**Background**

A consumer brand sells parts for radio-controlled model helicopters and has them made under contract. It needs a small digital servo that tilts the swashplate of a 500-class electric helicopter. Each helicopter uses three. In flight they make fast, small corrections that reverse all the time, under vibration, outdoors, with dust and cut grass about. The brand plans 60,000 servos a year.

**Goals**

- Torque at 6 V: 0.45 N m stalled, 0.15 N m lasting.
- Speed at 6 V: 60 degrees in 0.11 s.
- Travel on command: 60 degrees each way, for pulses from 900 to 2100 µs.
- Free play at the link ball: 0.5 mm at most.
- Mass: 30 g at most, with horn, lead and plug.
- Room for the brand's label on top and on both long sides.

**Constraints**

- The frame has an opening of 35.5 x 15.5 mm in a plate 2 to 3 mm thick. The servo goes in from above, lead first.
- Four frame screws sit on 43 x 7.5 mm. They pass through standard rubber grommets, which need 4 mm holes with a 2.4 mm slot open to the end.
- Room: 55 mm over the mounting points, 21 mm below the mounting face, and 40 mm from the underside to the top of the horn and its hardware.
- The swashplate link snaps onto a 4.75 mm ball, 20 mm from the output axis. The link's eye is 7 mm across and must clear the servo over the full travel.
- Owners fit other horns, so the output carries the common 25-tooth spline, 5.9 mm outside.
- Supply is 4.8 to 6 V from the receiver. The three-way plug takes 0.64 mm square pins at 2.54 mm pitch. The lead reaches a receiver 200 mm away.
- Dust and grass must stay out of the mechanism. The servo needn't survive immersion.

The designer's answer:

### What the link asks of the shaft

At 20 mm, 0.45 N m is 22.5 N at the ball, and the lasting 0.15 N m is 7.5 N. Sixty degrees in 0.11 s is 545 degrees/s, or 9.5 rad/s. A motor that just meets both figures peaks at 0.45 x 9.5 / 4 = 1.07 W. Stall sizes the teeth, pins and bearings, and the lasting load sets the heat.

### Four stages in a 35 mm case

A 35 x 15 mm case leaves 0.25 mm all round in the frame opening. A deck divides it: motor and position sensor hang below, gears run above.

With every gear on its own axis, the row is 9.1 + 7 + 7 + 7 = 30.1 mm long between centres. Half a motor and half an output wheel bring it to 42 mm. So the train folds back and forth between two axes 7 mm apart, and the motor sits 16.1 mm from the output. The board lies flat in the bottom, because beside the 12 mm motor only 15 - 2 - 12 = 1 mm is free.

| Choice | Taken | Alternative | Why it loses |
|---|---|---|---|
| Motor | Coreless, 12 x 12 mm | Iron rotor in the same space | 4 g of iron has 3.7 x 10⁻⁸ kg m², the cup winding at most 1.8. At equal torque it takes twice as long to reverse |
| Reduction | Four stages | Three | 5.8:1 each; a 9-tooth, module 0.65 pinion then needs a 34 mm wheel |
| Output gear | Glass-filled PBT | Steel | 0.76 cm³ weighs 6.0 g instead of 1.2 g; the servo reaches about 32 g |
| Ball | Under the arm | On top of a lower arm | It pulls 9.8 mm above the middle of the upper bearing instead of 3.9 mm; the bearing takes 47 N from the link instead of 32 N |

### Why 193:1

The motor runs at 19,600 rpm free and stalls at 3.0 mN m. Speed allows at most 19,600 x 6 / 545 = 216:1. Torque without losses needs 150:1. At 193:1 the bridge and gears may lose 22% of the torque and drag may take 10% of the speed.

The stages are 9:61, 10:40, 8:27 and 9:19. Modules grow with torque (0.2, 0.28, 0.4, 0.65 mm), and so do the widths in mesh (0.8, 1.9, 3, 3.4 mm). The first three stages share the 7 mm centre distance. The second gear is a bell over the motor pinion, and its pin stands on a hood of the deck.

At stall the last mesh carries 0.45 / 0.00618 = 73 N and the one before it 39 N. Both push the middle pin the same way. Held only in the deck, a 1.2 mm pin would bend at about 4,300 MPa. Held in deck and top cover it sees about 1,400 MPa, taking both as point loads, which hardened 100Cr6 bears, as it yields at about 1,700 MPa or more; the lasting load gives a third of the 1,400 MPa. Both pins are therefore held at both ends.

### Holding and reading the output

The output gear runs on two ball bearings with 8.9 mm between their middles. The upper one (6 x 10 x 3) sits in the top cover. It's sealed, at the price of some drag, because an open one would let dust past the shaft into the gears. The lower one (4 x 7 x 2) sits inside the gear, on a hollow boss of the deck. A potentiometer lies under that boss, in line with the shaft, so no gear play enters its reading. A small coupler with crossed blades drives it through the boss.

A lug on the output gear meets ribs in the cover at 90 degrees each way. The potentiometer's 220 degrees cover that.

### Getting the link past the roof

At 60 degrees the ball is 20 x cos 60° = 10 mm from the case's centreline. Half an eye takes 3.5 mm. With the ball 2.5 mm lower, the roof would reach about 6.2 mm to that side at the lower edge of an eye 3 mm thick. That would leave 0.3 mm, which loose gear bores use up. So the horn carries the ball 31.3 mm above the underside, and the eye passes 31.3 - 1.5 - 28.8 = 1.0 mm over the roof. The roof is still narrower than the case, for owners' lower horns.

### Case and dust

The ears are part of the top cover, which also holds the upper bearing, so the link's pull reaches the frame mainly through one piece. Stepped lips guard both seams, except at the screw corners and, in the lower seam, at the lead's end. A squeezed rubber bush closes the lead's exit. The bottom edge has a 0.9 mm radius so that the case can tilt into the frame.

### Materials and processes

At 60,000 a year, tools for moulding pay for all the shaped plastic pieces.

| Pieces | Material | Process | What it asks of the shape |
|---|---|---|---|
| Three case parts, horn | PA6-GF30 | Injection moulding | Walls about 1 mm, half a degree of draft or more |
| First gear | Acetal | Injection moulding | Deeper roots, for growth when warm |
| Second and output gear | PBT-GF30 | Injection moulding | Sunk gates |
| Third gear | PA6-GF30 | Injection moulding | Cored wheel; unlike its PBT mates |
| Coupler | Acetal | Injection moulding | Parted at its middle |
| Motor pinion | Brass C360 | Cut from drawn pinion wire | One section throughout |
| Ball stud | Stainless 303 | Turned, socket broached | Round about one axis |
| Cable bush | NBR | Compression moulding | Flange that strips from the tool |
| Foam pad, labels | Foam, PET | Die cutting | Flat |
| Control board | FR4 | Etched, reflowed in panels | Parts on one side |

Motor, potentiometer, bearings, pins, screws, nut and plug are bought. Gear bores are 1.24 mm on 1.2 mm pins, and moulding holds them between 1.21 and 1.28 mm.

### Board and wires

The motor's tags solder straight into the board. Three wires run to the potentiometer, with a loop that lets the board lift out once the motor's tags are unsoldered. The flat lead leaves through the bush, with about 240 mm outside the case.

### Assembly and service

1. Potentiometer, then the motor with its pinion, go into the middle case from below. A key lets the motor in one way round only.
2. Bush, lead and board follow.
3. The first gear drops in 0.7 mm beside its place and slides under the hood. Then come the pins, second gear, lower bearing, coupler, output gear and third gear.
4. Upper bearing, grease, top cover, bottom cover, and four 1.7 x 19 mm screws from below.
5. Labels, then the horn with its ball, and its screw.

The same four screws open the board and, with the horn off, the gears.

### Check against the brief

The model that follows doesn't have the aluminium gears with reamed bores that are named below. They hold up its release, and so do the tests of wear and of the controller's stall limit.

| Target | Verdict |
|---|---|
| 0.45 N m stalled | Missed with plastic gears: the first one's acetal pinion sees about 85 MPa against a strength of about 65. With aluminium gears to be tested: 3.0 mN m x 193 = 0.58 N m, so 78% must get through |
| 0.15 N m lasting | To be tested for heat |
| 60 degrees in 0.11 s | To be tested: 0.099 s without drag |
| 60 degrees each way, eye clear | Met: the eye passes 1.0 mm over the roof |
| Play 0.5 mm | Missed with loose bores: 1.2 degrees or 0.42 mm at 1.24 mm, about 0.7 mm at 1.28 mm. All three bores must be reamed and measure 1.22 mm at most after anodising. At 0.07 mm of play per 0.01 mm of bore, that leaves about 0.28 mm before tooth and centre-distance errors, to be measured |
| 30 g | To be weighed: 27 g as modelled, but about 29 g with aluminium gears |
| Room 55 / 21 / 40 mm | Met: 49 / 19 / 38.9 mm |
| Frame opening | Size met: 35 x 15.2 mm over the side labels; tilting into a 3 mm plate is tight, to be tested |
| Screw pattern, ball, spline, plug | Met: 43 x 7.5 mm with 4 mm holes and 2.4 mm open slots; 4.75 mm ball at 20 mm; 25 teeth, 5.9 mm outside; 2.54 mm pitch for 0.64 mm pins |
| Supply 4.8 to 6 V, pulses 900 to 2100 µs | To be tested with the board's firmware |
| Lead 200 mm | Met: about 240 mm |
| Labels | Met: 13 x 9.8 mm on top, 32 x 11.5 mm on each side |
| Dust and grass | To be tested, at the seams and at the output shaft, which the upper bearing's seals close |
| Constant reversing under vibration | Not shown: wear of brushes, potentiometer and gears has to be tested before release, over hours that the brand has yet to name |

Weak spots I accept, apart from what must change:

- Tooth roots see an estimated 130 MPa at stall in the last two stages. That leaves little or no margin in warm or moist plastic, so long or repeated stalls wear the gears. It's the price of the low mass. But a tooth that breaks in flight takes away control, and the rotor can hit someone. The second, third and output gears must be of hard-anodised aluminium 7075, and so must the first, whose acetal pinion sees about 85 MPa against a strength of about 65: about 1.8 g more in all, with wear (above all of the brass motor pinion), the horn screw's thread and the cutting of pinions close against their wheels to be worked out.
- At stall the motor turns 6² / 5.6 = 6.4 W into heat, so stalls must be short. A jammed link can hold one until the servo burns a hand, so the controller's firmware, which isn't in the model yet, must cut the voltage to a third, chopped fast enough for an even current, which leaves 2² / 5.6 = 0.7 W instead of up to 6.4 / 3 = 2.1 W; how fast and how soon has to be tested.
- On a horn that carries it 2.5 mm lower, the ball meets the roof at about 65 degrees, before the internal stop, and larger link eyes need less travel. So the controller's firmware must limit travel to 60 degrees each way.

design.py (build123d, millimetres) builds the pieces and their assembly, and ends with product, the parts list, where each made piece names the folder of its shop programs. Its other words: bodies: what moves as one, the first standing still; joins: how the copies of a body hold; joints: a tree, each at 0 in the pose drawn; couples: gears, screws, belts and cables; cables: drawn only; order: each copy with the way it comes from, and how far; show: about six seconds of the product at work; stands: false if it is held, hung or bolted down; mounted: what a wall, door or bench holds; part_of: the larger machine; carries: the load of its use; yearly: how many are made in a year; spec: the ratings, loads, sizes and flows of such a product; drives: what moves each axis; tools: tool points with their payload; tolerances: datums, sizes and fits that matter, by piece. Part 1 of 2:

FILE: design.py
"""The servo's own frame: x along the case, with the lead at -x; z along the output shaft, from the bottom of the case.
The three parts of the case share this frame as their datum."""

import math
from collections import namedtuple

from build123d import *


LEAN = 26.5
HORN_ANGLE = 4
TRAVEL = 60  # commanded travel each way, 900 to 2100 us; a ball link's eye, 3 thick, passes 1 over the roof
STOP_ANGLE = 90  # hard stop each way; a lower horn's ball would meet the roof first on the label's side

# Case
LENGTH, WIDTH, HEIGHT = 35, 15, 29.7
CORNER = 1.2
WALL = 1.0
DRAFT = 0.5
SLOPE = math.tan(math.radians(DRAFT))
BOTTOM_SEAM, DECK = 2.5, 15.5  # heights of the two seams; the gear deck is level with the upper one
DECK_UNDER = DECK - WALL
SEAM_BREAK = 0.15
LIP_SET, LIP_H, LIP_PLAY, LIP_BREAK = 0.55, 0.5, 0.05, 5.2  # stepped joints, broken at the corners
LEAD_IN, RELIEF, INSIDE_R = 0.3, 0.1, 0.3
BOTTOM_R = 0.9  # lets the case tilt into a 35.5 opening in a frame up to 3 thick

# Ears
EAR_LENGTH, EAR_UNDER, EAR_T = 49, 19, 2
MOUNT_X, MOUNT_Y, MOUNT_D, MOUNT_SLOT = 43, 7.5, 4, 2.4  # mini servo mounting pattern

# Shoulder, tower and roof of the top cover
OUTPUT_X = -8
RIDGE_Z, EAVE_LEAD_Z, EAVE_MOTOR_Z = 27.3, 21.4, 22.9
SHOULDER_R, SKIRT_DRAFT = 0.25, 1.5
ROOF_Z, ROOF_FOOT_Z = 28.8, 22
ROOF_TOP = (-2.7, 13.9, 12, 1.6, 2.2)  # from x, to x, width, corner radius at the tower and at the far end
ROOF_FOOT = (-3.4, 16.4, 14, 2.2, 3)
TOWER_TOP_D, TOWER_FOOT_D = 12.8, 16.4
CROWN_D, SHAFT_HOLE_D = 11.4, 6.4
ROOF_R, WAIST_R = 0.3, 0.5

# Labels
LABEL_T = 0.1
TOP_LABEL_X, TOP_LABEL_L, TOP_LABEL_W, LABEL_R = 6.2, 13, 9.8, 1
RECESS_MARGIN, RECESS_DEPTH = 0.3, 0.15
SIDE_LABEL_Z, SIDE_LABEL_L, SIDE_LABEL_W = 9, 32, 11.5  # one on each side

# Gear train, 193 : 1, greased
# Addendum, tip clearance and shift are in modules, the shift plus on pinions and minus on wheels; the backlash, in mm, comes off the wheel.
# Stages 1 to 3 share one centre distance.
Stage = namedtuple("Stage", "module pinion wheel pressure addendum clearance shift backlash")
STAGE_1 = Stage(0.2, 9, 61, 20, 1, 0.35, 0.3, 0.04)  # deep roots leave the acetal wheel room to grow when warm
STAGE_2 = Stage(0.28, 10, 40, 20, 1, 0.2, 0.4, 0.04)
STAGE_3 = Stage(0.4, 8, 27, 25, 0.9, 0.2, 0.2, 0.02)
STAGE_4 = Stage(0.65, 9, 19, 25, 0.9, 0.2, 0.2, 0.025)
MIDDLE_X = OUTPUT_X + STAGE_4.module * (STAGE_4.pinion + STAGE_4.wheel) / 2
MOTOR_X = MIDDLE_X + STAGE_3.module * (STAGE_3.pinion + STAGE_3.wheel) / 2
THRUST_PLAY, GEAR_FLOAT = 0.02, 0.14  # under each compound gear, and over the top one
END_PLAY, COVER_PLAY = 0.05, 0.1  # small clearances; under the top cover, over the pins and the upper bearing
PAD_D, PAD_H = 2.6, 0.15  # thrust pad on the deck
WHEEL_GAP = 0.3  # between wheels that overlap; 0.12 or more is left with all end float against it
FACE_1, FACE_2, FACE_3, FACE_4 = 0.8, 1.9, 3, 3.4  # width in mesh
FIRST_Z = DECK + PAD_H + THRUST_PLAY
SECOND_Z = FIRST_Z + FACE_1 + WHEEL_GAP
THIRD_Z = SECOND_Z + FACE_2 + WHEEL_GAP
FIRST_H, THIRD_H = THIRD_Z - THRUST_PLAY - FIRST_Z, FACE_4 + WHEEL_GAP + FACE_3
GEAR_TOP = THIRD_Z + THIRD_H
GATES, DIMPLE_D, DIMPLE = 3, 1.7, 0.3  # a ring of gates keeps a wheel round; their stubs lie sunk in dimples or in the coring
FIRST_GATE_R, OUTPUT_GATE_R = 2.4, 4.7
SECOND_HUB_D, SECOND_RIM_D, SECOND_CORING = 6.6, 9.2, 0.5
THIRD_HUB_D, THIRD_RIM_D, THIRD_CORING = 3.4, 7.8, 1.2
HOOD_D, HOOD_NOSE_D, HOOD_CEILING, HOOD_TOP = 4.3, 2.7, 16.85, 19.4  # carries the second pin over the motor pinion
BELL_D, BELL_BORE, BELL_ROOF, BELL_R, BELL_NECK_D = 6.25, 4.65, 0.9, 0.5, 4.3
BELL_CEILING = HOOD_TOP + THRUST_PLAY
PINION_Z, PINION_H, PINION_BORE = DECK - 0.15, 1.3, 0.79
PIN_D, GEAR_BORE = 1.2, 1.24  # the pins are pushed size on size into blind seats; the bores run as moulded
BORE_BAND = (-0.03, 0.04)  # limits of the gears' bores
MIDDLE_PIN_L, SECOND_PIN_L, PIN_TOP = 14, 10, 27.6
PIN_BOSS_D, PIN_FLOOR, PIN_MOUTH_D = 2.9, 0.8, 1.5
PIN_RIB_Z = 26
FIRST_ROOM_D, FIRST_SIDESTEP = 12.9, 0.7  # the first gear drops in beside its place and slides under the hood

# Output gear and its bearings
OUTPUT_Z, OUTPUT_L = 17.5, 15.7  # height of its underside, whole length
OUTPUT_FACE = THIRD_Z + FACE_4 - OUTPUT_Z
SHAFT_TOP = OUTPUT_Z + OUTPUT_L
SHAFT_SHOULDER_D = 6.4
SPLINE_TEETH, SPLINE_D, SPLINE_ROOT_D, SPLINE_L, SPLINE_PLAY, SPLINE_LEAD = 25, 5.9, 5.4, 3, 0.02, 0.35  # 25T servo spline
UPPER_BEARING, UPPER_BEARING_Z = (6, 10, 3), 25.9  # MR106-2RS, sealed: bore, outside, width
LOWER_BEARING = (4, 7, 2)  # MR74
BEARING_PLAY, RING_RELIEF = 0.01, 0.1  # push fit; each bearing is shut in between two shoulders
SEAT_MOUTH_D, SEAT_ROOM_D = 10.3, 10.8
BOSS_SHOULDER_D, BOSS_BORE = 4.9, 2.5
LUG_R, LUG_HALF_ANGLE, LUG_H = 6.2, 20, 2.8
STOP_RIB_ANGLE = 22
GEAR_ROOM = 0.2  # round the wheels and the lug

# Case screws
SCREW_X, SCREW_Y = 30.6, 10.6
SCREW_D, SCREW_L, SCREW_HEAD_D, SCREW_HEAD_H = 1.7, 19, 3.2, 1.4
SCREW_CLEAR, SCREW_PILOT, SCREW_SEAT, SCREW_ROOM = 1.9, 1.45, 1.5, 0.55
POST_D, HEAD_ROOM_D = 4, 3.5
CORNER_BLOCK_D = 5.2

# Motor
MOTOR_D, MOTOR_FLATS, MOTOR_L, MOTOR_SHAFT_D, MOTOR_SHAFT_PLAY = 12, 11.2, 12, 0.8, 0.01
MOTOR_NOSE_D, MOTOR_NOSE_H, MOTOR_NOSE_PLAY = 2.8, 0.7, 0.02
HOOD_BORE = MOTOR_NOSE_D + MOTOR_NOSE_PLAY
CAN_BORE, CAN_FRONT, CAP_T, CAP_FLANGE = 9, 0.8, 1.7, 0.6  # the plastic cap's flange covers the rim of the can
MOTOR_KEY_Y, MOTOR_KEY_W, MOTOR_KEY_H = 5.5, 1, 1  # enters the can's notch on the side of its plus tag
MAGNET_D, MAGNET_L, SLEEVE_D = 6.5, 8.4, 3  # magnetised across, with its poles toward the flats of the can
WINDING_D, WINDING_BORE, WINDING_L = 8.6, 6.9, 8.9
FLANGE_T, FLANGE_STEP, COMMUTATOR_D, BRUSH_T, CAP_FLOOR = 0.7, 0.2, 1.8, 0.15, 0.8
TAG_PITCH, TAG_W, TAG_T, TAG_L = 7, 0.9, 0.3, 1.2
CRADLE_Z, RIB_T, GLUE_GAP = 5, 0.9, 0.1

# Potentiometer and coupler
POT_D, POT_H, POT_ROTOR_D = 9, 4.5, 4.4
POT_Z = DECK_UNDER - POT_H
POT_SCREW_X, POT_SCREW_L, POT_LUG_W, POT_LUG_T = OUTPUT_X + 6.4, 4, 3.2, 0.8
POT_SCREW_D, POT_HEAD_D, POT_HEAD_H, POT_SCREW_PILOT = 1.4, 2.6, 1.1, 1.2
POT_RING_H, POT_PLAY, POT_BOSS_D = 3.5, 0.15, 3.2
POT_PIN_Y, POT_PIN_PITCH, POT_PIN_L, POT_PIN_W = 2.8, 1.6, 1.2, 0.8
COUPLER_D, BLADE_T, BLADE_L, SLOT_L, SLOT_W, SLOT_ROOM = 2.2, 0.9, 1.8, 2.6, 1.1, 0.3
CRUSH_PITCH, CRUSH = 0.9, 0.09  # ribs on each blade take up all play in its slot
COUPLER_L = OUTPUT_Z + LOWER_BEARING[2] + RING_RELIEF - SLOT_ROOM - DECK_UNDER
BOSS_TOP = OUTPUT_Z + LOWER_BEARING[2] - RELIEF

# Board
BOARD_L, BOARD_W, BOARD_T = 32.2, 12.3, 0.8
BOARD_Z = BOTTOM_SEAM - BOARD_T
BOARD_NOTCH_D = 5.6
LEDGE_Y = 5.5
FOAM_X, FOAM_L, FOAM_W, FOAM_T = -1, 12, 9, 1  # free size; the board squeezes it by 30%
LEAD_PAD_X, LEAD_PAD_PITCH = -13.1, 1.7
POT_PAD_X, POT_PAD_Y = -9.9, 4.6
LEAD_HOLE_D, TAG_HOLE_D = 0.8, 1.2

# Lead, its bush and its plug
WIRE_D, POT_WIRE_D = 1.3, 0.6
BUSH_W, BUSH_H, BUSH_RIM, BUSH_FLANGE, BUSH_TAIL, BUSH_TAPER = 5.6, 2.4, 0.6, 0.8, 4.5, 2
BUSH_CORNER, BUSH_FLANGE_W, BUSH_END_R = 0.6, 6.6, 0.3
BUSH_SQUEEZE, BUSH_SLOT = 0.4, 1.1  # the notch squeezes the bush, and the bush the lead
SLACK_R, SLACK_Y = 1.8, -3  # loop in the potentiometer's wires
LEAD_Z = BOTTOM_SEAM + WIRE_D / 2 + END_PLAY  # the lead lies on the board and leaves straight
PLUG_L, PLUG_W, PLUG_T, PLUG_PITCH = 14.5, 7.9, 2.7, 2.54  # JR servo plug, for 0.64 square pins
CONTACT_W, CONTACT_L, CONTACT_X, CRIMP_L = 1.6, 11, 2.5, 3
PLUG_PIN, PLUG_MOUTH, PLUG_BEVEL, LATCH_L = 0.64, 0.9, 0.6, 2.4
PLUG_AT, PLUG_HEADING = (72, 70), -35
LEAD_WAY = [
    (-28, 0.4, 7.6, -10), (-35, 4.5, 7.5, -70), (-48, 18, 7, -150), (-61, 32, 6.5, -180), (-67, 43, 6, -180),
    (-68, 55, 6, -180), (-64, 67, 6, -180), (-54, 79, 5.5, -180), (-42, 84, 5, -180), (-20, 84, 4, -180),
    (3, 83, 3, -180), (21, 79, 2.5, -170), (34, 67, 2.5, -130), (46, 61, 2, -100), (55, 64, 2, -80), (64, 71, 2, -80),
]

# Horn and ball
HUB_D, HUB_H, HUB_RECESS_D, HUB_RECESS, HUB_R = 8, 7, 6.3, 0.4, 0.25
INDEX_W, INDEX_DEPTH = 0.4, 0.15  # nick in the hub's rim, opposite the arm
ARM_UNDER, ARM_T, ARM_ROOT_W, ARM_TIP_W, ARM_R = 4.3, 2, 7.8, 5, 0.3  # high enough for the link's eye to pass over the roof
ARM_TOP = ARM_UNDER + ARM_T
HORN_HOLES, HORN_HOLE_D, REACH, STUD_HOLE_D = (10, 13, 16), 1.6, 20, 2.1
HORN_SCREW_D, HORN_SCREW_L, HORN_HEAD_D, HORN_HEAD_H = 2.6, 10, 5.4, 2.1
HORN_SCREW_TURN = -15
HORN_SCREW_CLEAR, HORN_SCREW_PILOT = 2.8, 2.25
STUD_D, STUD_PITCH, STUD_L, STUD_PLAIN = 2, 0.4, 3.9, 1
NUT_FLATS, NUT_H = 4, 1.6
BALL_D, BALL_DROP, BALL_END, BALL_NECK_D = 4.75, 3.2, 5, 2.6  # 4.75 link ball
COLLAR_D, COLLAR_H, NECK_R = 3.8, 0.4, 0.5
KEY_FLATS, KEY_DEPTH, KEY_DRILLED, DRILL_POINT = 1.5, 1.5, 2, 140  # socket for a 1.5 hexagon key

ON_BASE = (Align.CENTER, Align.CENTER, Align.MIN)
HANGING = (Align.CENTER, Align.CENTER, Align.MAX)
FROM_LEFT = (Align.MIN, Align.CENTER)
WAIST = (DECK - BOTTOM_SEAM) * SLOPE  # the middle case narrows by this on each side toward the bottom


def level(z):
    return Plane.XY.offset(z)


def polar(radius, degrees):
    return radius * math.cos(math.radians(degrees)), radius * math.sin(math.radians(degrees))


def at_height(shapes, z):
    """Those edges or faces that lie flat at height z."""
    return ShapeList(s for s in shapes if abs(s.bounding_box().min.Z - z) < 1e-3 and abs(s.bounding_box().max.Z - z) < 1e-3)


def circles(shapes, diameter, z):
    return ShapeList(e for e in at_height(shapes.filter_by(GeomType.CIRCLE), z) if abs(2 * e.radius - diameter) < 0.015)


def tapered(diameter, height):
    """A drafted pin or boss: foot radius, top radius and height."""
    return diameter / 2, diameter / 2 - height * SLOPE, height


def flared(diameter, height):
    """A drafted pin or boss that is widest at its top."""
    return diameter / 2 - height * SLOPE, diameter / 2, height


def case_outline(inset=0.0):
    with BuildSketch() as outline:
        RectangleRounded(LENGTH - 2 * inset, WIDTH - 2 * inset, max(CORNER - inset, 0.4))
    return outline.sketch


def roof_outline(x0, x1, width, near_r, far_r, inset=0.0):
    with BuildSketch() as outline:
        with Locations((x0 + inset, 0)):
            Rectangle(x1 - x0 - 2 * inset, width - 2 * inset, align=FROM_LEFT)
        fillet(outline.vertices().group_by(Axis.X)[-1], far_r - inset)
        fillet(outline.vertices().group_by(Axis.X)[0], near_r)
    return outline.sketch


def above_shoulder(drop=0.0):
    """Side view of all that lies above the gable of the top cover."""
    with BuildSketch(Plane.XZ) as outline:
        eaves = [(-LENGTH / 2, EAVE_LEAD_Z - drop), (OUTPUT_X, RIDGE_Z - drop), (LENGTH / 2, EAVE_MOTOR_Z - drop)]
        Polygon(*eaves, (LENGTH / 2, SHAFT_TOP), (-LENGTH / 2, SHAFT_TOP), align=None)
    return outline.sketch


def sector(r0, r1, start, end):
    with BuildSketch() as outline:
        with BuildLine():
            ThreePointArc(*(polar(r0, a) for a in (start, (start + end) / 2, end)))
            ThreePointArc(*(polar(r1, a) for a in (start, (start + end) / 2, end)))
            for a in (start, end):
                Line(polar(r0, a), polar(r1, a))
        make_face()
    return outline.sketch


def tip_radius(stage, teeth, shift):
    return stage.module * (teeth / 2 + stage.addendum + shift)


def toothed(stage, teeth, shift, thinning, turn):
    """An involute spur outline with a tooth on +x, turned by so many degrees; each root is one arc, tangent to both flanks."""
    pressure = math.radians(stage.pressure)
    base, tip = stage.module * teeth / 2 * math.cos(pressure), tip_radius(stage, teeth, shift)
    root = tip - (2 * stage.addendum + stage.clearance) * stage.module
    thickness = math.pi / 2 + 2 * shift * math.tan(pressure) - thinning / stage.module
    half_tooth = thickness / teeth + math.tan(pressure) - pressure  # angles at the base circle
    half_gap = math.pi / teeth - half_tooth

    def root_under(roll):
        return base * (1 / math.cos(half_gap + roll) - math.tan(half_gap + roll) + roll)

    foot = min((k / 1000 for k in range(1000)), key=lambda roll: abs(root_under(roll) - root))
    steps = 4 if teeth < 30 else 2  # a flank is two arcs, or one on a large wheel
    rolls = [foot + (math.sqrt((tip / base) ** 2 - 1) - foot) * k / steps for k in range(steps + 1)]
    flank = [(base * math.hypot(1, roll), math.degrees(half_tooth - roll + math.atan(roll))) for roll in rolls]
    pitch, points = 360 / teeth, []
    for middle in (turn + k * pitch for k in range(teeth)):
        rising, falling = ([polar(r, middle + side * a) for r, a in flank] for side in (-1, 1))
        points += [*rising, polar(tip, middle), *falling[::-1], polar(root, middle + pitch / 2)]
    return Face(Wire([Edge.make_three_point_arc(*arc) for arc in zip(points[::2], points[1::2], points[2::2] + points[:1])]))


def pinion_outline(stage, turn=0.0):
    return toothed(stage, stage.pinion, stage.shift, 0, turn)


def wheel_outline(stage, turn=0.0):
    return toothed(stage, stage.wheel, -stage.shift, stage.backlash, turn)


def wheel_room_d(stage):
    return 2 * (tip_radius(stage, stage.wheel, -stage.shift) + GEAR_ROOM)


def gap_on_left(teeth):
    """The turn that brings a gap to -x, to take the mate's tooth."""
    return 180 + 180 / teeth


def spline_outline(play=0.0, turn=0.0):
    pitch = 360 / SPLINE_TEETH
    tooth = [(SPLINE_ROOT_D, -0.38), (SPLINE_D, -0.12), (SPLINE_D, 0.12), (SPLINE_ROOT_D, 0.38)]
    with BuildSketch() as outline:
        Polygon(*(polar((d + play) / 2, turn + (k + part) * pitch) for k in range(SPLINE_TEETH) for d, part in tooth), align=None)
    return outline.sketch


def ring_step(bearing):
    """Diameters of the inner ring's outside and the outer ring's inside."""
    bore, outside, _ = bearing
    return bore + 0.3 * (outside - bore), outside - 0.3 * (outside - bore)


def top_cover_skin():
    with BuildPart() as skin:
        # Skirt, cut to the gable
        with BuildSketch(level(EAR_UNDER)):
            add(case_outline())
        extrude(amount=RIDGE_Z + WALL - EAR_UNDER, taper=SKIRT_DRAFT)
        extrude(above_shoulder(), amount=WIDTH, both=True, mode=Mode.SUBTRACT)
        gable = [e for e in skin.edges() if e.bounding_box().min.Z > EAR_UNDER + EAR_T]
        fillet(gable, SHOULDER_R)
        extrude(skin.faces().sort_by(Axis.Z)[0], amount=EAR_UNDER - DECK, taper=DRAFT)
        chamfer(at_height(skin.edges(), DECK), SEAM_BREAK)

        # Ears with four slotted holes
        with BuildSketch(level(EAR_UNDER)):
            RectangleRounded(EAR_LENGTH, WIDTH, CORNER)
        extrude(amount=EAR_T, taper=SKIRT_DRAFT)
        with Locations((0, 0, EAR_UNDER)):
            with GridLocations(MOUNT_X, MOUNT_Y, 2, 2):
                Cylinder(MOUNT_D / 2, EAR_T, align=ON_BASE, mode=Mode.SUBTRACT)
            with GridLocations(EAR_LENGTH, MOUNT_Y, 2, 2):
                Box(EAR_LENGTH - MOUNT_X, MOUNT_SLOT, EAR_T, align=ON_BASE, mode=Mode.SUBTRACT)
        upright = [e for e in skin.edges() if e.bounding_box().size.Z > EAR_T / 2 and abs(e.center().X) > MOUNT_X / 2]
        fillet([e for e in upright if abs(abs(abs(e.center().Y) - MOUNT_Y / 2) - MOUNT_SLOT / 2) < 0.01], ROOF_R)

        # Tower and roof under one top face
        with BuildPart() as crown:
            with BuildSketch(level(ROOF_FOOT_Z)):
                add(roof_outline(*ROOF_FOOT))
            with BuildSketch(level(ROOF_Z)):
                add(roof_outline(*ROOF_TOP))
            loft(ruled=True)
            with Locations((OUTPUT_X, 0, ROOF_FOOT_Z)):
                Cone(TOWER_FOOT_D / 2, TOWER_TOP_D / 2, ROOF_Z - ROOF_FOOT_Z, align=ON_BASE)
            fillet([e for e in crown.edges() if sharp_crease(e)], WAIST_R)
            fillet(at_height(crown.edges(), ROOF_Z), ROOF_R)
            Box(LENGTH, WIDTH - 3 * SHOULDER_R, 2 * HEIGHT, mode=Mode.INTERSECT)
        with Locations((OUTPUT_X, 0, ROOF_Z)):
            Cone(CROWN_D / 2, CROWN_D / 2 - SEAM_BREAK, HEIGHT - ROOF_Z, align=ON_BASE)
        with BuildSketch(level(ROOF_Z)):
            with Locations((TOP_LABEL_X, 0)):
                RectangleRounded(TOP_LABEL_L + 2 * RECESS_MARGIN, TOP_LABEL_W + 2 * RECESS_MARGIN, LABEL_R + RECESS_MARGIN)
        extrude(amount=-RECESS_DEPTH, mode=Mode.SUBTRACT)
    return skin.part


def sharp_crease(edge):
    """True for the two edges where the roof's wall runs into the tower."""
    middle = edge @ 0.5
    tower = (TOWER_FOOT_D + (TOWER_TOP_D - TOWER_FOOT_D) * (middle.Z - ROOF_FOOT_Z) / (ROOF_Z - ROOF_FOOT_Z)) / 2
    return edge.bounding_box().size.Z > 0.1 and abs(middle.Y) > 1 and abs(math.hypot(middle.X - OUTPUT_X, middle.Y) - tower) < 0.01


def corner_posts(play=0.0):
    """Where the lips of the stepped joints break off."""
    with BuildSketch() as outline:
        with GridLocations(SCREW_X, SCREW_Y, 2, 2):
            Rectangle(LIP_BREAK - 2 * play, LIP_BREAK - 2 * play)
    return outline.sketch


def gear_room():
    """The hollow of the top cover"""
    ceiling, bearing_top = UPPER_BEARING_Z, UPPER_BEARING_Z + UPPER_BEARING[2] + COVER_PLAY
    wheel_room_top = OUTPUT_Z + OUTPUT_FACE + GEAR_ROOM
    with BuildPart() as room:
        with BuildSketch(level(DECK)):
            add(case_outline(WALL))
        extrude(amount=ceiling - DECK, taper=DRAFT)
        extrude(above_shoulder(1.2 * WALL), amount=WIDTH, both=True, mode=Mode.SUBTRACT)

        # Under the roof
        with BuildSketch(level(ROOF_FOOT_Z - WALL)):
            add(roof_outline(*ROOF_FOOT, inset=WALL))
        with BuildSketch(level(ROOF_Z - RECESS_DEPTH - WALL)):
            add(roof_outline(*ROOF_TOP, inset=WALL))
        loft(ruled=True)

        # Round the third gear, the output gear and its lug
        with Locations((MIDDLE_X, 0, EAR_UNDER)):
            Cone(*tapered(wheel_room_d(STAGE_3), ceiling - EAR_UNDER), align=ON_BASE)
        with Locations((OUTPUT_X, 0, DECK)):
            Cone(*tapered(wheel_room_d(STAGE_4), wheel_room_top - DECK), align=ON_BASE)
        with Locations((OUTPUT_X, 0, EAR_UNDER)):
            Cone(*tapered(2 * (LUG_R + GEAR_ROOM), wheel_room_top + LUG_H - EAR_UNDER), align=ON_BASE)
            Cone(*tapered(SEAT_ROOM_D, ceiling - EAR_UNDER), align=ON_BASE)

        # Stop ribs
        with BuildSketch(level(wheel_room_top)):
            with Locations((OUTPUT_X, 0)):
                face = 180 - STOP_ANGLE - LUG_HALF_ANGLE
                add(sector(SEAT_MOUTH_D / 2, WIDTH / 2, face - STOP_RIB_ANGLE, face))
            mirror(about=Plane.XZ)
        extrude(amount=HEIGHT - wheel_room_top, mode=Mode.SUBTRACT)

        # Corner posts, and the bosses of the gear pins with their rib
        with Locations((0, 0, DECK)), GridLocations(SCREW_X, SCREW_Y, 2, 2):
            Cone(POST_D / 2, POST_D / 2 + (HEIGHT - DECK) * SLOPE, HEIGHT - DECK, align=ON_BASE, mode=Mode.SUBTRACT)
        with Locations((MIDDLE_X, 0, GEAR_TOP + GEAR_FLOAT), (MOTOR_X, 0, GEAR_TOP + GEAR_FLOAT)):
            Cone(*flared(PIN_BOSS_D, HEIGHT - GEAR_TOP), align=ON_BASE, mode=Mode.SUBTRACT)
        with Locations((ROOF_TOP[0], 0, PIN_RIB_Z)):
            Box(MOTOR_X - ROOF_TOP[0], RIB_T, HEIGHT - ceiling, align=(Align.MIN, Align.CENTER, Align.MIN), mode=Mode.SUBTRACT)

        # Rebate for the lip of the middle case
        with BuildSketch(level(DECK)):
            add(case_outline(LIP_SET - LIP_PLAY))
            add(corner_posts(RELIEF), mode=Mode.SUBTRACT)
        extrude(amount=LIP_H + RELIEF)

        # Bearing seat: the shoulder bears on the outer ring only
        with Locations((OUTPUT_X, 0, ceiling)):
            Cone(SEAT_MOUTH_D / 2, (UPPER_BEARING[1] + BEARING_PLAY) / 2, LEAD_IN, align=ON_BASE)
            Cylinder((UPPER_BEARING[1] + BEARING_PLAY) / 2, bearing_top - ceiling, align=ON_BASE)
            Cylinder(ring_step(UPPER_BEARING)[0] / 2 + GEAR_ROOM, bearing_top + RING_RELIEF - ceiling, align=ON_BASE)
            Cylinder(SHAFT_HOLE_D / 2, HEIGHT - ceiling, align=ON_BASE)
    return room.part


def make_top_cover():
    with BuildPart() as cover:
        add(top_cover_skin())
        add(gear_room(), mode=Mode.SUBTRACT)
        with Locations((0, 0, DECK)), GridLocations(SCREW_X, SCREW_Y, 2, 2):
            Cone(*tapered(SCREW_PILOT, SCREW_SEAT + SCREW_L + SCREW_ROOM - DECK), align=ON_BASE, mode=Mode.SUBTRACT)
            Cone(SCREW_CLEAR / 2, SCREW_PILOT / 2 - LEAD_IN * SLOPE, LEAD_IN, align=ON_BASE, mode=Mode.SUBTRACT)
        with Locations((MIDDLE_X, 0, GEAR_TOP + GEAR_FLOAT), (MOTOR_X, 0, GEAR_TOP + GEAR_FLOAT)):
            Cylinder(PIN_D / 2, PIN_TOP + COVER_PLAY - GEAR_TOP - GEAR_FLOAT, align=ON_BASE, mode=Mode.SUBTRACT)
            Cone(PIN_D / 2 + LEAD_IN, PIN_D / 2, LEAD_IN, align=ON_BASE, mode=Mode.SUBTRACT)
    return cover.part


def lip_outline(inset):
    """The lip of a stepped joint, along the four walls between the corner posts."""
    with BuildSketch() as outline:
        add(case_outline(inset + LIP_SET))
        add(case_outline(inset + WALL + END_PLAY), mode=Mode.SUBTRACT)
        add(corner_posts(), mode=Mode.SUBTRACT)
    return outline.sketch


def make_middle_case():
    depth = DECK_UNDER - BOTTOM_SEAM
    pot_lug_top = POT_Z + POT_LUG_T
    middle_pin_z, second_pin_z = PIN_TOP - MIDDLE_PIN_L, PIN_TOP - SECOND_PIN_L
    with BuildPart() as case:
        with BuildSketch(level(DECK)):
            add(case_outline())
        extrude(amount=BOTTOM_SEAM - DECK, taper=DRAFT)
        chamfer(at_height(case.edges(), DECK) + at_height(case.edges(), BOTTOM_SEAM), SEAM_BREAK)

        # Room for motor, potentiometer and board, with corner posts and the ledges that hold the board down
        with BuildSketch(level(BOTTOM_SEAM)):
            add(case_outline(WAIST + WALL))
            with GridLocations(SCREW_X, SCREW_Y, 2, 2):
                Circle(POST_D / 2, mode=Mode.SUBTRACT)
            with Locations((OUTPUT_X, 0)), GridLocations(0, 2 * (LEDGE_Y + WALL), 1, 2):
                Rectangle(RIB_T, 2 * WALL, mode=Mode.SUBTRACT)
        extrude(amount=depth, taper=DRAFT, mode=Mode.SUBTRACT)
        with BuildSketch(level(BOTTOM_SEAM)):
            add(case_outline(WAIST + LIP_SET - LIP_PLAY))
            add(case_outline(WAIST + WALL + RELIEF), mode=Mode.SUBTRACT)
            add(corner_posts(RELIEF), mode=Mode.SUBTRACT)
        extrude(amount=LIP_H + RELIEF, mode=Mode.SUBTRACT)
        with Locations((-LENGTH / 2, 0, LEAD_Z)):
            Box(3 * WALL, BUSH_W, BUSH_H, mode=Mode.SUBTRACT)

        # Cradle: two walls on the motor's flats with lead-ins, two ribs, and the key that takes the motor one way round only
        with BuildPart() as cradle:
            with BuildSketch(level(DECK_UNDER)):
                with Locations((MOTOR_X, 0)), GridLocations(MOTOR_FLATS + 2 * GLUE_GAP + WALL, 0, 2, 1):
                    Rectangle(WALL, SCREW_Y + POST_D - WALL / 2)
                with Locations((MOTOR_X, 0)), GridLocations(0, MOTOR_D + 2 * GLUE_GAP + WALL, 1, 2):
                    Rectangle(2 * WALL, WALL)
            extrude(amount=CRADLE_Z - DECK_UNDER, taper=DRAFT)
            chamfer(at_height(cradle.edges(), CRADLE_Z).sort_by_distance((MOTOR_X, 0, CRADLE_Z))[:2], LEAD_IN)
        with Locations((MOTOR_X, MOTOR_KEY_Y, DECK_UNDER)):
            Box(MOTOR_KEY_W, WALL, MOTOR_KEY_H, align=(Align.CENTER, Align.MIN, Align.MAX))

        # Seat of the potentiometer, which with its web stiffens the deck under the output; its screw boss; boss of the middle pin
        with BuildSketch(level(DECK_UNDER)):
            with Locations((OUTPUT_X, 0)):
                Circle(POT_D / 2 + WALL)
                Rectangle(LENGTH / 2 + OUTPUT_X - WALL / 2, RIB_T, align=(Align.MAX, Align.CENTER))
        extrude(amount=-POT_RING_H, taper=DRAFT)
        seat_mouth_d = POT_D + POT_PLAY + 2 * POT_RING_H * SLOPE
        with Locations((OUTPUT_X, 0, DECK_UNDER)):
            Cone(*tapered(seat_mouth_d, POT_RING_H), align=HANGING, mode=Mode.SUBTRACT)
        chamfer(circles(case.edges(), seat_mouth_d, DECK_UNDER - POT_RING_H), LEAD_IN)
        with Locations((POT_SCREW_X, 0, DECK_UNDER)):
            Cone(*flared(POT_BOSS_D, DECK_UNDER - pot_lug_top), align=HANGING)
        with Locations((MIDDLE_X - RELIEF, 0, DECK_UNDER)):
            Cylinder(PAD_D / 2, DECK_UNDER - middle_pin_z + PIN_FLOOR, align=HANGING)
        with Locations((POT_SCREW_X, 0, pot_lug_top)):
            Cone(*tapered(POT_SCREW_PILOT, POT_SCREW_L - POT_LUG_T + SCREW_ROOM), align=ON_BASE, mode=Mode.SUBTRACT)

        # On the deck: lip, boss of the lower bearing with its shoulder and ribs, hood
        with BuildSketch(level(DECK)):
            add(lip_outline(0))
            with Locations((OUTPUT_X, 0)):
                Rectangle(RIB_T, WIDTH - 2 * WALL)
                Rectangle(LENGTH / 2 + OUTPUT_X - WALL, RIB_T, align=(Align.MAX, Align.CENTER))
        extrude(amount=LIP_H)
        with BuildSketch(level(DECK)):
            with Locations((OUTPUT_X, 0)):
                Circle(BOSS_SHOULDER_D / 2)
            with Locations((MIDDLE_X - FIRST_SIDESTEP, 0)):
                Circle(FIRST_ROOM_D / 2, mode=Mode.SUBTRACT)
        extrude(amount=OUTPUT_Z - DECK)
        with Locations((OUTPUT_X, 0, DECK)):
            Cylinder((LOWER_BEARING[0] - BEARING_PLAY) / 2, BOSS_TOP - DECK, align=ON_BASE)
        chamfer(circles(case.edges(), LOWER_BEARING[0] - BEARING_PLAY, BOSS_TOP), LEAD_IN)
        with BuildSketch(level(DECK)):
            with Locations((MOTOR_X, 0)):
                Circle(HOOD_D / 2)
            with Locations((MIDDLE_X, 0)):
                Circle(FIRST_ROOM_D / 2, mode=Mode.SUBTRACT)
        extrude(amount=HOOD_TOP - PAD_H - DECK, taper=DRAFT)
        with Locations((MOTOR_X, 0, HOOD_CEILING)):
            Cone(*tapered(HOOD_NOSE_D, HOOD_TOP - HOOD_CEILING), align=ON_BASE)
        with Locations((MIDDLE_X, 0, DECK)):
            Cylinder(PAD_D / 2, PAD_H, align=ON_BASE)

        # Bores
        with Locations((OUTPUT_X, 0, DECK_UNDER)):
            Cone(*tapered(BOSS_BORE, BOSS_TOP - DECK_UNDER), align=ON_BASE, mode=Mode.SUBTRACT)
        with Locations((MOTOR_X, 0, DECK_UNDER)):
            Cylinder(HOOD_BORE / 2, HOOD_CEILING - DECK_UNDER, align=ON_BASE, mode=Mode.SUBTRACT)
            Cone(HOOD_BORE / 2 + LEAD_IN, HOOD_BORE / 2, LEAD_IN, align=ON_BASE, mode=Mode.SUBTRACT)
        for x, floor, mouth in ((MIDDLE_X, middle_pin_z, DECK + PAD_H), (MOTOR_X, second_pin_z, HOOD_TOP)):
            with Locations((x, 0, mouth)):
                CounterSinkHole(PIN_D / 2, PIN_MOUTH_D / 2, mouth - floor, 60)
        with Locations((0, 0, BOTTOM_SEAM)), GridLocations(SCREW_X, SCREW_Y, 2, 2):
            Cone(*tapered(SCREW_CLEAR + 2 * WAIST, DECK - BOTTOM_SEAM), align=ON_BASE, mode=Mode.SUBTRACT)
    return case.part


def make_bottom_cover():
    with BuildPart() as cover:
        with BuildSketch(level(BOTTOM_SEAM)):
            add(case_outline(WAIST))
        extrude(amount=-BOTTOM_SEAM, taper=DRAFT)
        fillet(at_height(cover.edges(), 0), BOTTOM_R)
        chamfer(at_height(cover.edges(), BOTTOM_SEAM), SEAM_BREAK)
        with BuildSketch(level(BOTTOM_SEAM)):
            add(case_outline(WAIST + WALL + END_PLAY))
        extrude(amount=WALL - BOTTOM_SEAM, mode=Mode.SUBTRACT)
        fillet(at_height(cover.edges(), WALL), INSIDE_R)

        # Corner blocks
        with BuildSketch(level(BOTTOM_SEAM)):
            with GridLocations(SCREW_X, SCREW_Y, 2, 2):
                Circle(CORNER_BLOCK_D / 2)
            add(case_outline(WAIST + LIP_SET), mode=Mode.INTERSECT)
        extrude(amount=WALL - BOTTOM_SEAM)

        # Lip, open at the cable bush, and the lower part of the bush's notch
        with BuildSketch(level(BOTTOM_SEAM)):
            add(lip_outline(WAIST))
            with Locations((-LENGTH / 2, 0)):
                Rectangle(4 * WALL, WIDTH, mode=Mode.SUBTRACT)
        extrude(amount=LIP_H)
        with Locations((-LENGTH / 2, 0, LEAD_Z)):
            Box(2 * (WAIST + WALL + RELIEF), BUSH_W, BUSH_H, mode=Mode.SUBTRACT)

        # The screw heads lie in notches at the corners
        with BuildSketch():
            with Locations((SCREW_X / 2 - HEAD_ROOM_D / 2, SCREW_Y / 2 - HEAD_ROOM_D / 2)):
                RectangleRounded(2 * HEAD_ROOM_D, 2 * HEAD_ROOM_D, HEAD_ROOM_D / 2, align=(Align.MIN, Align.MIN))
            mirror(about=Plane.XZ)
            mirror(about=Plane.YZ)
        extrude(amount=SCREW_SEAT, mode=Mode.SUBTRACT)
        with GridLocations(SCREW_X, SCREW_Y, 2, 2):
            Cylinder(SCREW_CLEAR / 2, BOTTOM_SEAM, align=ON_BASE, mode=Mode.SUBTRACT)
    return cover.part


def make_first_gear():
    with BuildPart() as gear:
        extrude(wheel_outline(STAGE_1), amount=FACE_1, dir=(0, 0, 1))
        extrude(pinion_outline(STAGE_2), amount=FIRST_H, dir=(0, 0, 1))
        Hole(GEAR_BORE / 2)
        chamfer(circles(gear.edges(), GEAR_BORE, 0), RELIEF)
        with PolarLocations(FIRST_GATE_R, GATES):
            Cone(DIMPLE_D / 2, DIMPLE_D / 2 - DIMPLE, DIMPLE, align=ON_BASE, mode=Mode.SUBTRACT)
    return gear.part


def make_second_gear():  # bell-shaped, over the hood and the motor pinion; a neck backs the foot of its pinion's teeth
    ceiling = BELL_CEILING - SECOND_Z
    with BuildPart() as gear:
        extrude(wheel_outline(STAGE_2, gap_on_left(STAGE_2.wheel)), amount=FACE_2, dir=(0, 0, 1))
        Cone(*tapered(BELL_D, ceiling + BELL_ROOF), align=ON_BASE)
        fillet(at_height(gear.edges(), ceiling + BELL_ROOF), BELL_R)
        Cone(*tapered(BELL_NECK_D, THIRD_Z + FACE_4 - SECOND_Z), align=ON_BASE)
        extrude(pinion_outline(STAGE_3, gap_on_left(STAGE_3.pinion)), amount=GEAR_TOP - SECOND_Z, dir=(0, 0, 1))
        Cone(*tapered(BELL_BORE, ceiling), align=ON_BASE, mode=Mode.SUBTRACT)
        with BuildSketch():
            Circle(SECOND_RIM_D / 2)
            Circle(SECOND_HUB_D / 2, mode=Mode.SUBTRACT)
        extrude(amount=SECOND_CORING, mode=Mode.SUBTRACT)
        fillet(at_height(gear.edges(), SECOND_CORING), INSIDE_R)
        Hole(GEAR_BORE / 2)
        chamfer(circles(gear.edges(), GEAR_BORE, ceiling), SEAM_BREAK)
    return gear.part


def make_third_gear():
    with BuildPart() as gear:
        with BuildSketch(level(THIRD_H)):
            add(wheel_outline(STAGE_3))
        extrude(amount=-FACE_3)
        extrude(pinion_outline(STAGE_4, gap_on_left(STAGE_4.pinion)), amount=THIRD_H - FACE_3, dir=(0, 0, 1))
        with BuildSketch(level(THIRD_H)):
            Circle(THIRD_RIM_D / 2)
            Circle(THIRD_HUB_D / 2, mode=Mode.SUBTRACT)
        extrude(amount=-THIRD_CORING, mode=Mode.SUBTRACT)
        fillet(at_height(gear.edges(), THIRD_H - THIRD_CORING), INSIDE_R)
        Hole(GEAR_BORE / 2)
        chamfer(circles(gear.edges(), GEAR_BORE, 0), SEAM_BREAK)
    return gear.part


def make_output_gear():
    shoulder, spline_z = UPPER_BEARING_Z - OUTPUT_Z, OUTPUT_L - SPLINE_L
    seat_top, seat_d = shoulder + UPPER_BEARING[2], UPPER_BEARING[0] - BEARING_PLAY
    with BuildPart() as gear:
        extrude(wheel_outline(STAGE_4), amount=OUTPUT_FACE, dir=(0, 0, 1))

        # Shaft: shoulder, bearing seat, spline; stop lug opposite the third gear
        with Locations((0, 0, OUTPUT_FACE)):
            Cone(*tapered(SHAFT_SHOULDER_D, shoulder - OUTPUT_FACE), align=ON_BASE)
        fillet(circles(gear.edges(), SHAFT_SHOULDER_D, OUTPUT_FACE), INSIDE_R)
        with Locations((0, 0, shoulder)):
            Cylinder(seat_d / 2, UPPER_BEARING[2], align=ON_BASE)
        with Locations((0, 0, seat_top)):
            Cone(seat_d / 2, (SPLINE_D + SPLINE_PLAY) / 2, spline_z - seat_top, align=ON_BASE)
        with BuildPart():
            with BuildSketch(level(spline_z)):
                add(spline_outline(turn=-90))
            extrude(amount=SPLINE_L)
            with Locations((0, 0, OUTPUT_L)):
                Cone(SPLINE_D / 2 - SPLINE_LEAD + SPLINE_L, SPLINE_D / 2 - SPLINE_LEAD, SPLINE_L, align=HANGING, mode=Mode.INTERSECT)
        with BuildSketch(level(OUTPUT_FACE)):
            add(sector(UPPER_BEARING[0] / 2, LUG_R, 180 - LUG_HALF_ANGLE, 180 + LUG_HALF_ANGLE))
        extrude(amount=LUG_H)

        # Underside: seat of the lower bearing, relief for its inner ring, slot for the coupler, dimple for the gate
        Cylinder((LOWER_BEARING[1] + BEARING_PLAY) / 2, LOWER_BEARING[2], align=ON_BASE, mode=Mode.SUBTRACT)
        Cylinder(ring_step(LOWER_BEARING)[1] / 2, LOWER_BEARING[2] + RING_RELIEF, align=ON_BASE, mode=Mode.SUBTRACT)
        chamfer(circles(gear.edges(), LOWER_BEARING[1] + BEARING_PLAY, 0), LEAD_IN)
        with Locations((0, 0, LOWER_BEARING[2])):
            Box(SLOT_W, SLOT_L, BLADE_L + SLOT_ROOM, align=ON_BASE, mode=Mode.SUBTRACT)
        with Locations((OUTPUT_GATE_R, 0, 0)):
            Cone(DIMPLE_D / 2, DIMPLE_D / 2 - DIMPLE, DIMPLE, align=ON_BASE, mode=Mode.SUBTRACT)

        # Pilot hole for the horn screw, cored down to the web
        with Locations((0, 0, OUTPUT_L)):
            Cone(*flared(HORN_SCREW_PILOT, OUTPUT_L - OUTPUT_FACE - WALL), align=HANGING, mode=Mode.SUBTRACT)
        chamfer(circles(gear.edges(), HORN_SCREW_PILOT, OUTPUT_L), LEAD_IN)
    return gear.part


def make_coupler():  # crossed blades keep side loads off the potentiometer
    half = COUPLER_L / 2
    with BuildPart() as coupler:
        Cone(*tapered(COUPLER_D, half), align=ON_BASE)
        Cone(*flared(COUPLER_D, half), align=HANGING)
        for side, turn in ((1, 90), (-1, 0)):
            with BuildSketch(level(side * half)):
                Rectangle(CRUSH_PITCH, BLADE_T, rotation=turn)
                with PolarLocations(CRUSH_PITCH / 2, 2, turn):
                    Circle((SLOT_W + CRUSH) / 2)
            extrude(amount=side * BLADE_L)
            chamfer(at_height(coupler.edges(), side * (half + BLADE_L)), SEAM_BREAK)
    return coupler.part


def make_motor_pinion():  # a length of drawn pinion wire
    with BuildPart() as pinion:
        extrude(pinion_outline(STAGE_1), amount=PINION_H, dir=(0, 0, 1))
        Hole(PINION_BORE / 2)
    return pinion.part


def make_horn():
    with BuildPart() as horn:
        with BuildSketch(level(ARM_UNDER)):
            with BuildLine():
                Polyline((REACH, ARM_TIP_W / 2), (0, ARM_ROOT_W / 2), (0, -ARM_ROOT_W / 2), (REACH, -ARM_TIP_W / 2))
                TangentArc((REACH, -ARM_TIP_W / 2), (REACH, ARM_TIP_W / 2), tangent=(REACH, (ARM_ROOT_W - ARM_TIP_W) / 2))
            make_face()
        extrude(amount=ARM_T, taper=DRAFT)
        with Locations((0, 0, ARM_UNDER)):
            Cone(*tapered(HUB_D, HUB_H - ARM_UNDER), align=ON_BASE)
            Cone(*flared(HUB_D, ARM_UNDER), align=HANGING)
        fillet(at_height(horn.edges(), ARM_TOP), ARM_R)  # rounds the arm's edge and blends it into the hub
        fillet(at_height(horn.edges(), HUB_H), HUB_R)
        with Locations((0, 0, HUB_H)):
            CounterBoreHole(HORN_SCREW_CLEAR / 2, HUB_RECESS_D / 2, HUB_RECESS)
            Box(HUB_D / 2, INDEX_W, INDEX_DEPTH, align=(Align.MAX, Align.CENTER, Align.MAX), mode=Mode.SUBTRACT)
        with BuildSketch():  # 25T servo spline
            add(spline_outline(SPLINE_PLAY))
        extrude(amount=SPLINE_L, mode=Mode.SUBTRACT)
        Cone(SPLINE_D / 2 + RELIEF, SPLINE_D / 2 - SPLINE_LEAD, SPLINE_LEAD + RELIEF, align=ON_BASE, mode=Mode.SUBTRACT)
        with Locations(*((r, 0, ARM_TOP) for r in HORN_HOLES)):
            Hole(HORN_HOLE_D / 2)
        with Locations((REACH, 0, ARM_TOP)):
            Hole(STUD_HOLE_D / 2)
    return horn.part


def make_ball_stud():
    """The collar's face lies on z = 0, with the M2 thread above it and the ball below."""
    neck_end = -BALL_DROP + math.sqrt(BALL_D**2 - BALL_NECK_D**2) / 2
    end_r = math.sqrt(BALL_D**2 / 4 - (BALL_END - BALL_DROP) ** 2)
    with BuildPart() as stud:
        with BuildSketch(Plane.XZ):
            with BuildLine():
                Polyline(
                    (end_r, -BALL_END), (0, -BALL_END), (0, STUD_L), (STUD_D / 2 - LEAD_IN, STUD_L), (STUD_D / 2, STUD_L - LEAD_IN),
                    (STUD_D / 2, 0), (COLLAR_D / 2, 0), (COLLAR_D / 2, -COLLAR_H), (BALL_NECK_D / 2, -COLLAR_H), (BALL_NECK_D / 2, neck_end),
                )
                ThreePointArc((BALL_NECK_D / 2, neck_end), (BALL_D / 2, -BALL_DROP), (end_r, -BALL_END))
            make_face()
            fillet(vertices().filter_by_position(Axis.X, BALL_NECK_D / 2 - 0.01, BALL_NECK_D / 2 + 0.01), NECK_R)
        revolve(axis=Axis.Z)
        with Locations(Location((0, 0, -BALL_END), (180, 0, 0))):
            Hole(KEY_FLATS / 2, KEY_DRILLED)
        with Locations((0, 0, KEY_DRILLED - BALL_END)):
            Cone(KEY_FLATS / 2, 0, KEY_FLATS / 2 / math.tan(math.radians(DRILL_POINT / 2)), align=ON_BASE, mode=Mode.SUBTRACT)
        with BuildSketch(level(-BALL_END)):
            RegularPolygon(KEY_FLATS / 2, 6, major_radius=False)
        extrude(amount=KEY_DEPTH, mode=Mode.SUBTRACT)
    return stud.part


def make_cable_bush():
    """Along z, from the inside of the case's wall outward"""
    with BuildPart() as bush:
        Box(BUSH_W + BUSH_SQUEEZE, BUSH_H + BUSH_SQUEEZE, WALL, align=ON_BASE)
        with BuildSketch():
            Rectangle(BUSH_FLANGE_W, BUSH_H / 2 + BUSH_RIM, align=(Align.CENTER, Align.MIN))
        extrude(amount=-BUSH_FLANGE)
        with BuildSketch(level(WALL)):
            RectangleRounded(BUSH_W + 2 * BUSH_RIM, BUSH_H + BUSH_SQUEEZE, BUSH_CORNER)
        extrude(amount=BUSH_TAIL, taper=BUSH_TAPER)
        fillet(at_height(bush.edges(), WALL + BUSH_TAIL), BUSH_END_R)
        with BuildSketch(level(-BUSH_FLANGE)):
            SlotOverall(3 * WIRE_D, BUSH_SLOT)
        extrude(amount=BUSH_FLANGE + WALL + BUSH_TAIL, mode=Mode.SUBTRACT)
    return bush.part


def make_label(length, width):
    with BuildPart() as label:
        with BuildSketch():
            RectangleRounded(length, width, LABEL_R)
        extrude(amount=LABEL_T)
    return label.part


def make_top_label():
    return make_label(TOP_LABEL_L, TOP_LABEL_W)


def make_side_label():
    return make_label(SIDE_LABEL_L, SIDE_LABEL_W)


def make_foam_pad():  # presses the board against its ledges
    with BuildPart() as pad:
        with BuildSketch():
            RectangleRounded(FOAM_L, FOAM_W, LABEL_R)
        extrude(amount=FOAM_T)
    return pad.part


def make_board():
    with BuildPart() as board:
        with BuildSketch():
            Rectangle(BOARD_L, BOARD_W)
            with GridLocations(SCREW_X, SCREW_Y, 2, 2):
                Circle(BOARD_NOTCH_D / 2, mode=Mode.SUBTRACT)
            with Locations((MOTOR_X, 0)), GridLocations(0, TAG_PITCH, 1, 2):
                Circle(TAG_HOLE_D / 2, mode=Mode.SUBTRACT)
            with Locations((LEAD_PAD_X, 0)), GridLocations(0, LEAD_PAD_PITCH, 1, 3):
                Circle(LEAD_HOLE_D / 2, mode=Mode.SUBTRACT)
            with Locations((POT_PAD_X, POT_PAD_Y)), GridLocations(POT_PIN_PITCH, 0, 3, 1):
                Circle(POT_WIRE_D / 2, mode=Mode.SUBTRACT)
        extrude(amount=BOARD_T)
    return board.part


# Bought pieces


def motor_outline():
    with BuildSketch() as outline:
        Circle(MOTOR_D / 2)
        Rectangle(MOTOR_FLATS, MOTOR_D + 1, mode=Mode.INTERSECT)
    return outline.sketch


def make_motor_can():
    """Steel can with two flats and a polarity notch, and the sleeve that carries magnet and shaft; the front face lies on z = 0."""
    with BuildPart() as can:
        extrude(motor_outline(), amount=CAP_FLANGE - MOTOR_L)
        chamfer(at_height(can.edges(), 0), LEAD_IN)
        with Locations((0, MOTOR_KEY_Y - RELIEF, 0)):
            Box(MOTOR_KEY_W + 2 * RELIEF, WALL, MOTOR_KEY_H + RELIEF, align=(Align.CENTER, Align.MIN, Align.MAX), mode=Mode.SUBTRACT)
        with Locations((0, 0, -CAN_FRONT)):
            Cylinder(CAN_BORE / 2, MOTOR_L, align=HANGING, mode=Mode.SUBTRACT)
            Cylinder(SLEEVE_D / 2, MAGNET_L, align=HANGING)
        Cylinder(MOTOR_NOSE_D / 2, MOTOR_NOSE_H, align=ON_BASE)
        Hole((MOTOR_SHAFT_D + MOTOR_SHAFT_PLAY) / 2)
    return can.part


def make_motor_magnet():
    with BuildPart() as magnet:
        with Locations((0, 0, -CAN_FRONT)):
            Cylinder(MAGNET_D / 2, MAGNET_L, align=HANGING)
        Hole(SLEEVE_D / 2)
    return magnet.part


def make_motor_cap():
    """Plastic brush cap with its two solder tags; its flange insulates the can from the board."""
    with BuildPart() as cap:
        with BuildSketch(level(-MOTOR_L)):
            add(motor_outline())
        extrude(amount=CAP_FLANGE)
        with Locations((0, 0, -MOTOR_L)):
            Cylinder(CAN_BORE / 2, CAP_T, align=ON_BASE)
            with GridLocations(0, TAG_PITCH, 1, 2):
                Box(TAG_W, TAG_T, TAG_L, align=HANGING)
        with Locations((0, 0, CAP_T - MOTOR_L)):
            Hole(SLEEVE_D, CAP_T - CAP_FLOOR)
            with GridLocations(COMMUTATOR_D + BRUSH_T + END_PLAY, 0, 2, 1):  # brushes
                Box(BRUSH_T, 2 * SLEEVE_D, CAP_T - CAP_FLOOR, align=HANGING)
    return cap.part


def make_motor_rotor():
    """Shaft, commutator and the cup winding that hangs on its flange."""
    flange_top = -CAN_FRONT - MAGNET_L - END_PLAY
    with BuildPart() as rotor:
        with Locations((0, 0, flange_top - FLANGE_STEP - FLANGE_T)):
            Cylinder(WINDING_D / 2, WINDING_L, align=ON_BASE)
        with Locations((0, 0, flange_top - FLANGE_STEP)):
            Cylinder(WINDING_BORE / 2, MOTOR_L, align=ON_BASE, mode=Mode.SUBTRACT)
        with Locations((0, 0, flange_top)):
            Cylinder(COMMUTATOR_D / 2, MOTOR_L + flange_top - CAP_FLOOR - END_PLAY, align=HANGING)
            Cylinder(MOTOR_SHAFT_D / 2, PINION_Z + PINION_H - DECK_UNDER - flange_top, align=ON_BASE)
        chamfer(rotor.edges().group_by(Axis.Z)[-1], RELIEF)
    return rotor.part

def make_pot_body():
    """Its face lies on z = 0; a lug for one screw, and three solder pins below."""
    with BuildPart() as pot:
        Cylinder(POT_D / 2, POT_H, align=HANGING)
        chamfer(at_height(pot.edges(), 0), LEAD_IN)
        with BuildSketch(level(-POT_H)):
            SlotCenterPoint(((POT_SCREW_X - OUTPUT_X) / 2, 0), (POT_SCREW_X - OUTPUT_X, 0), POT_LUG_W)
            with Locations((POT_SCREW_X - OUTPUT_X, 0)):
                Circle(POT_SCREW_D / 2 + RELIEF, mode=Mode.SUBTRACT)
        extrude(amount=POT_LUG_T)
        with Locations((0, POT_PIN_Y, -POT_H)), GridLocations(POT_PIN_PITCH, 0, 3, 1):
            Box(POT_PIN_W, TAG_T, POT_PIN_L, align=HANGING)
        Hole(POT_ROTOR_D / 2 + 0.02, POT_H - WALL)
    return pot.part


def make_pot_rotor():
    with BuildPart() as rotor:
        with Locations((0, 0, -END_PLAY)):
            Cylinder(POT_ROTOR_D / 2, POT_H - WALL - END_PLAY, align=HANGING)
        Box(SLOT_L, SLOT_W, BLADE_L, align=HANGING, mode=Mode.SUBTRACT)
    return rotor.part


def ball_track(bearing):
    """Radius of the balls' circle, and of a ball."""
    bore, outside, _ = bearing
    return (bore + outside) / 4, 0.14 * (outside - bore)


def make_inner_ring(bearing):
    track, ball = ball_track(bearing)
    with BuildPart() as ring:
        Cylinder(ring_step(bearing)[0] / 2, bearing[2], align=ON_BASE)
        Hole(bearing[0] / 2)
        with Locations((0, 0, bearing[2] / 2)):
            Torus(track, ball + 0.01, mode=Mode.SUBTRACT)
    return ring.part


def make_outer_ring(bearing):
    track, ball = ball_track(bearing)
    with BuildPart() as ring:
        Cylinder(bearing[1] / 2, bearing[2], align=ON_BASE)
        Hole(ring_step(bearing)[1] / 2)
        chamfer(circles(ring.edges(), bearing[1], 0) + circles(ring.edges(), bearing[1], bearing[2]), RELIEF)
        with Locations((0, 0, bearing[2] / 2)), PolarLocations(track, 10, 18):
            Sphere(ball)
        if bearing == UPPER_BEARING:  # two rubber seals
            for z in (RELIEF, bearing[2] - 2 * RELIEF):
                with BuildSketch(level(z)):
                    Circle(ring_step(bearing)[1] / 2 + RELIEF)
                    Circle((ring_step(bearing)[0] + BEARING_PLAY) / 2, mode=Mode.SUBTRACT)
                extrude(amount=RELIEF)
    return ring.part


def make_pin(length):
    with BuildPart() as pin:
        Cylinder(PIN_D / 2, length, align=HANGING)
        chamfer(pin.edges().filter_by(GeomType.CIRCLE), SEAM_BREAK)
    return pin.part


def make_tapping_screw(d, length, head_d, head_h):
    """Pan head with a cross recess; the head bears on z = 0."""
    with BuildPart() as screw:
        with BuildSketch(Plane.XZ):
            with BuildLine():
                Polyline((0, head_h), (0, -length), (0.3 * d, -length), (d / 2, 0.4 * d - length), (d / 2, 0), (head_d / 2, 0), (head_d / 2, 0.45 * head_h))
                TangentArc((0, head_h), (head_d / 2, 0.45 * head_h), tangent=(1, 0))
            make_face()
        revolve(axis=Axis.Z)
        for plane in (Plane.XZ, Plane.YZ):
            with BuildSketch(plane):
                Polygon((-0.28 * head_d, head_h), (-0.08 * head_d, 0.3 * head_h), (0.08 * head_d, 0.3 * head_h), (0.28 * head_d, head_h), align=None)
            extrude(amount=0.06 * head_d, both=True, mode=Mode.SUBTRACT)
        with Locations((0, 0, head_h)):
            Cone(0.05 * head_d, 0.18 * head_d, 0.7 * head_h, align=HANGING, mode=Mode.SUBTRACT)
    return screw.part


def make_nut():
    with BuildPart() as nut:
        with BuildSketch():
            RegularPolygon(NUT_FLATS / 2, 6, major_radius=False)
        extrude(amount=NUT_H)
        with BuildSketch(Plane.XZ):
            Polygon((STUD_D / 2, 0), (NUT_FLATS / 2 - 0.1, 0), (NUT_FLATS / 2 + 0.5, 0.35), (NUT_FLATS / 2 + 0.5, NUT_H - 0.35), (NUT_FLATS / 2 - 0.1, NUT_H), (STUD_D / 2, NUT_H), align=None)
        revolve(axis=Axis.Z, mode=Mode.INTERSECT)
    return nut.part


def make_plug_housing():
    """Along x from the wires' end, lying on z = 0; two bevels key it."""
    with BuildPart() as plug:
        Box(PLUG_L, PLUG_W, PLUG_T, align=(Align.MIN, Align.CENTER, Align.MIN))
        chamfer(plug.edges().filter_by(Axis.X).group_by(Axis.Z)[0], PLUG_BEVEL)
        for length, size in ((CONTACT_X + CONTACT_L, CONTACT_W), (PLUG_L, PLUG_MOUTH)):
            with Locations((0, 0, PLUG_T / 2)), GridLocations(0, PLUG_PITCH, 1, 3):
                Box(length, size, size, align=(Align.MIN, Align.CENTER, Align.CENTER), mode=Mode.SUBTRACT)
        with Locations((PLUG_L / 2, 0, PLUG_T)), GridLocations(0, PLUG_PITCH, 1, 3):  # latch windows
            Box(LATCH_L, CONTACT_W, PLUG_T / 2, align=HANGING, mode=Mode.SUBTRACT)
    return plug.part


def make_plug_contact():
    """Crimp barrel and box socket, along x."""
    with BuildPart() as contact:
        Box(CONTACT_L, CONTACT_W, CONTACT_W, align=(Align.MIN, Align.CENTER, Align.CENTER))
        with BuildSketch(Plane.YZ):
            Circle(WIRE_D / 2 + 0.02)
        extrude(amount=CRIMP_L, mode=Mode.SUBTRACT)
        with BuildSketch(Plane.YZ.offset(CONTACT_L)):
            Rectangle(PLUG_PIN, PLUG_PIN)
        extrude(amount=-CONTACT_L / 2, mode=Mode.SUBTRACT)
    return contact.part


# Places

REST_Y = WIDTH / 2 - DECK * SLOPE - BOTTOM_R
SERVO = Location((0, 0, REST_Y * math.cos(math.radians(LEAN)) + BOTTOM_R * (1 - math.sin(math.radians(LEAN)))), (90 - LEAN, 0, 0))
PLUG = Location((*PLUG_AT, 0), (0, 0, PLUG_HEADING))
THIRD_RATIO, SECOND_RATIO, FIRST_RATIO, MOTOR_RATIO = (-stage.wheel / stage.pinion for stage in (STAGE_4, STAGE_3, STAGE_2, STAGE_1))
THIRD_ANGLE = HORN_ANGLE * THIRD_RATIO
SECOND_ANGLE = THIRD_ANGLE * SECOND_RATIO
FIRST_ANGLE = SECOND_ANGLE * FIRST_RATIO
MOTOR_ANGLE = FIRST_ANGLE * MOTOR_RATIO + gap_on_left(STAGE_1.pinion)
CORNERS = [(i * SCREW_X / 2, j * SCREW_Y / 2) for i in (-1, 1) for j in (-1, 1)]


def place(x, y, z, turn=0, flip=0):
    """A place in the servo's own frame."""
    return SERVO * Location((x, y, z), (flip, 0, turn))


def point(x, y, z, frame=SERVO):
    return list((frame * Location((x, y, z))).position)


def way(x, y, z, frame=SERVO):
    return list(Vector(point(x, y, z, frame)) - frame.position)


HORN = place(OUTPUT_X, 0, SHAFT_TOP - SPLINE_L, HORN_ANGLE - 90)
SIDE_LABEL = Location((0, (DECK - SIDE_LABEL_Z) * SLOPE - WIDTH / 2, SIDE_LABEL_Z), (90 + DRAFT, 0, 0))
BUSH = Location(Plane((WAIST + WALL - LENGTH / 2, 0, LEAD_Z), x_dir=(0, -1, 0), z_dir=(-1, 0, 0)))

if __name__ == "__main__":
    case_screw = make_tapping_screw(SCREW_D, SCREW_L, SCREW_HEAD_D, SCREW_HEAD_H)
    side_label, contact = make_side_label(), make_plug_contact()
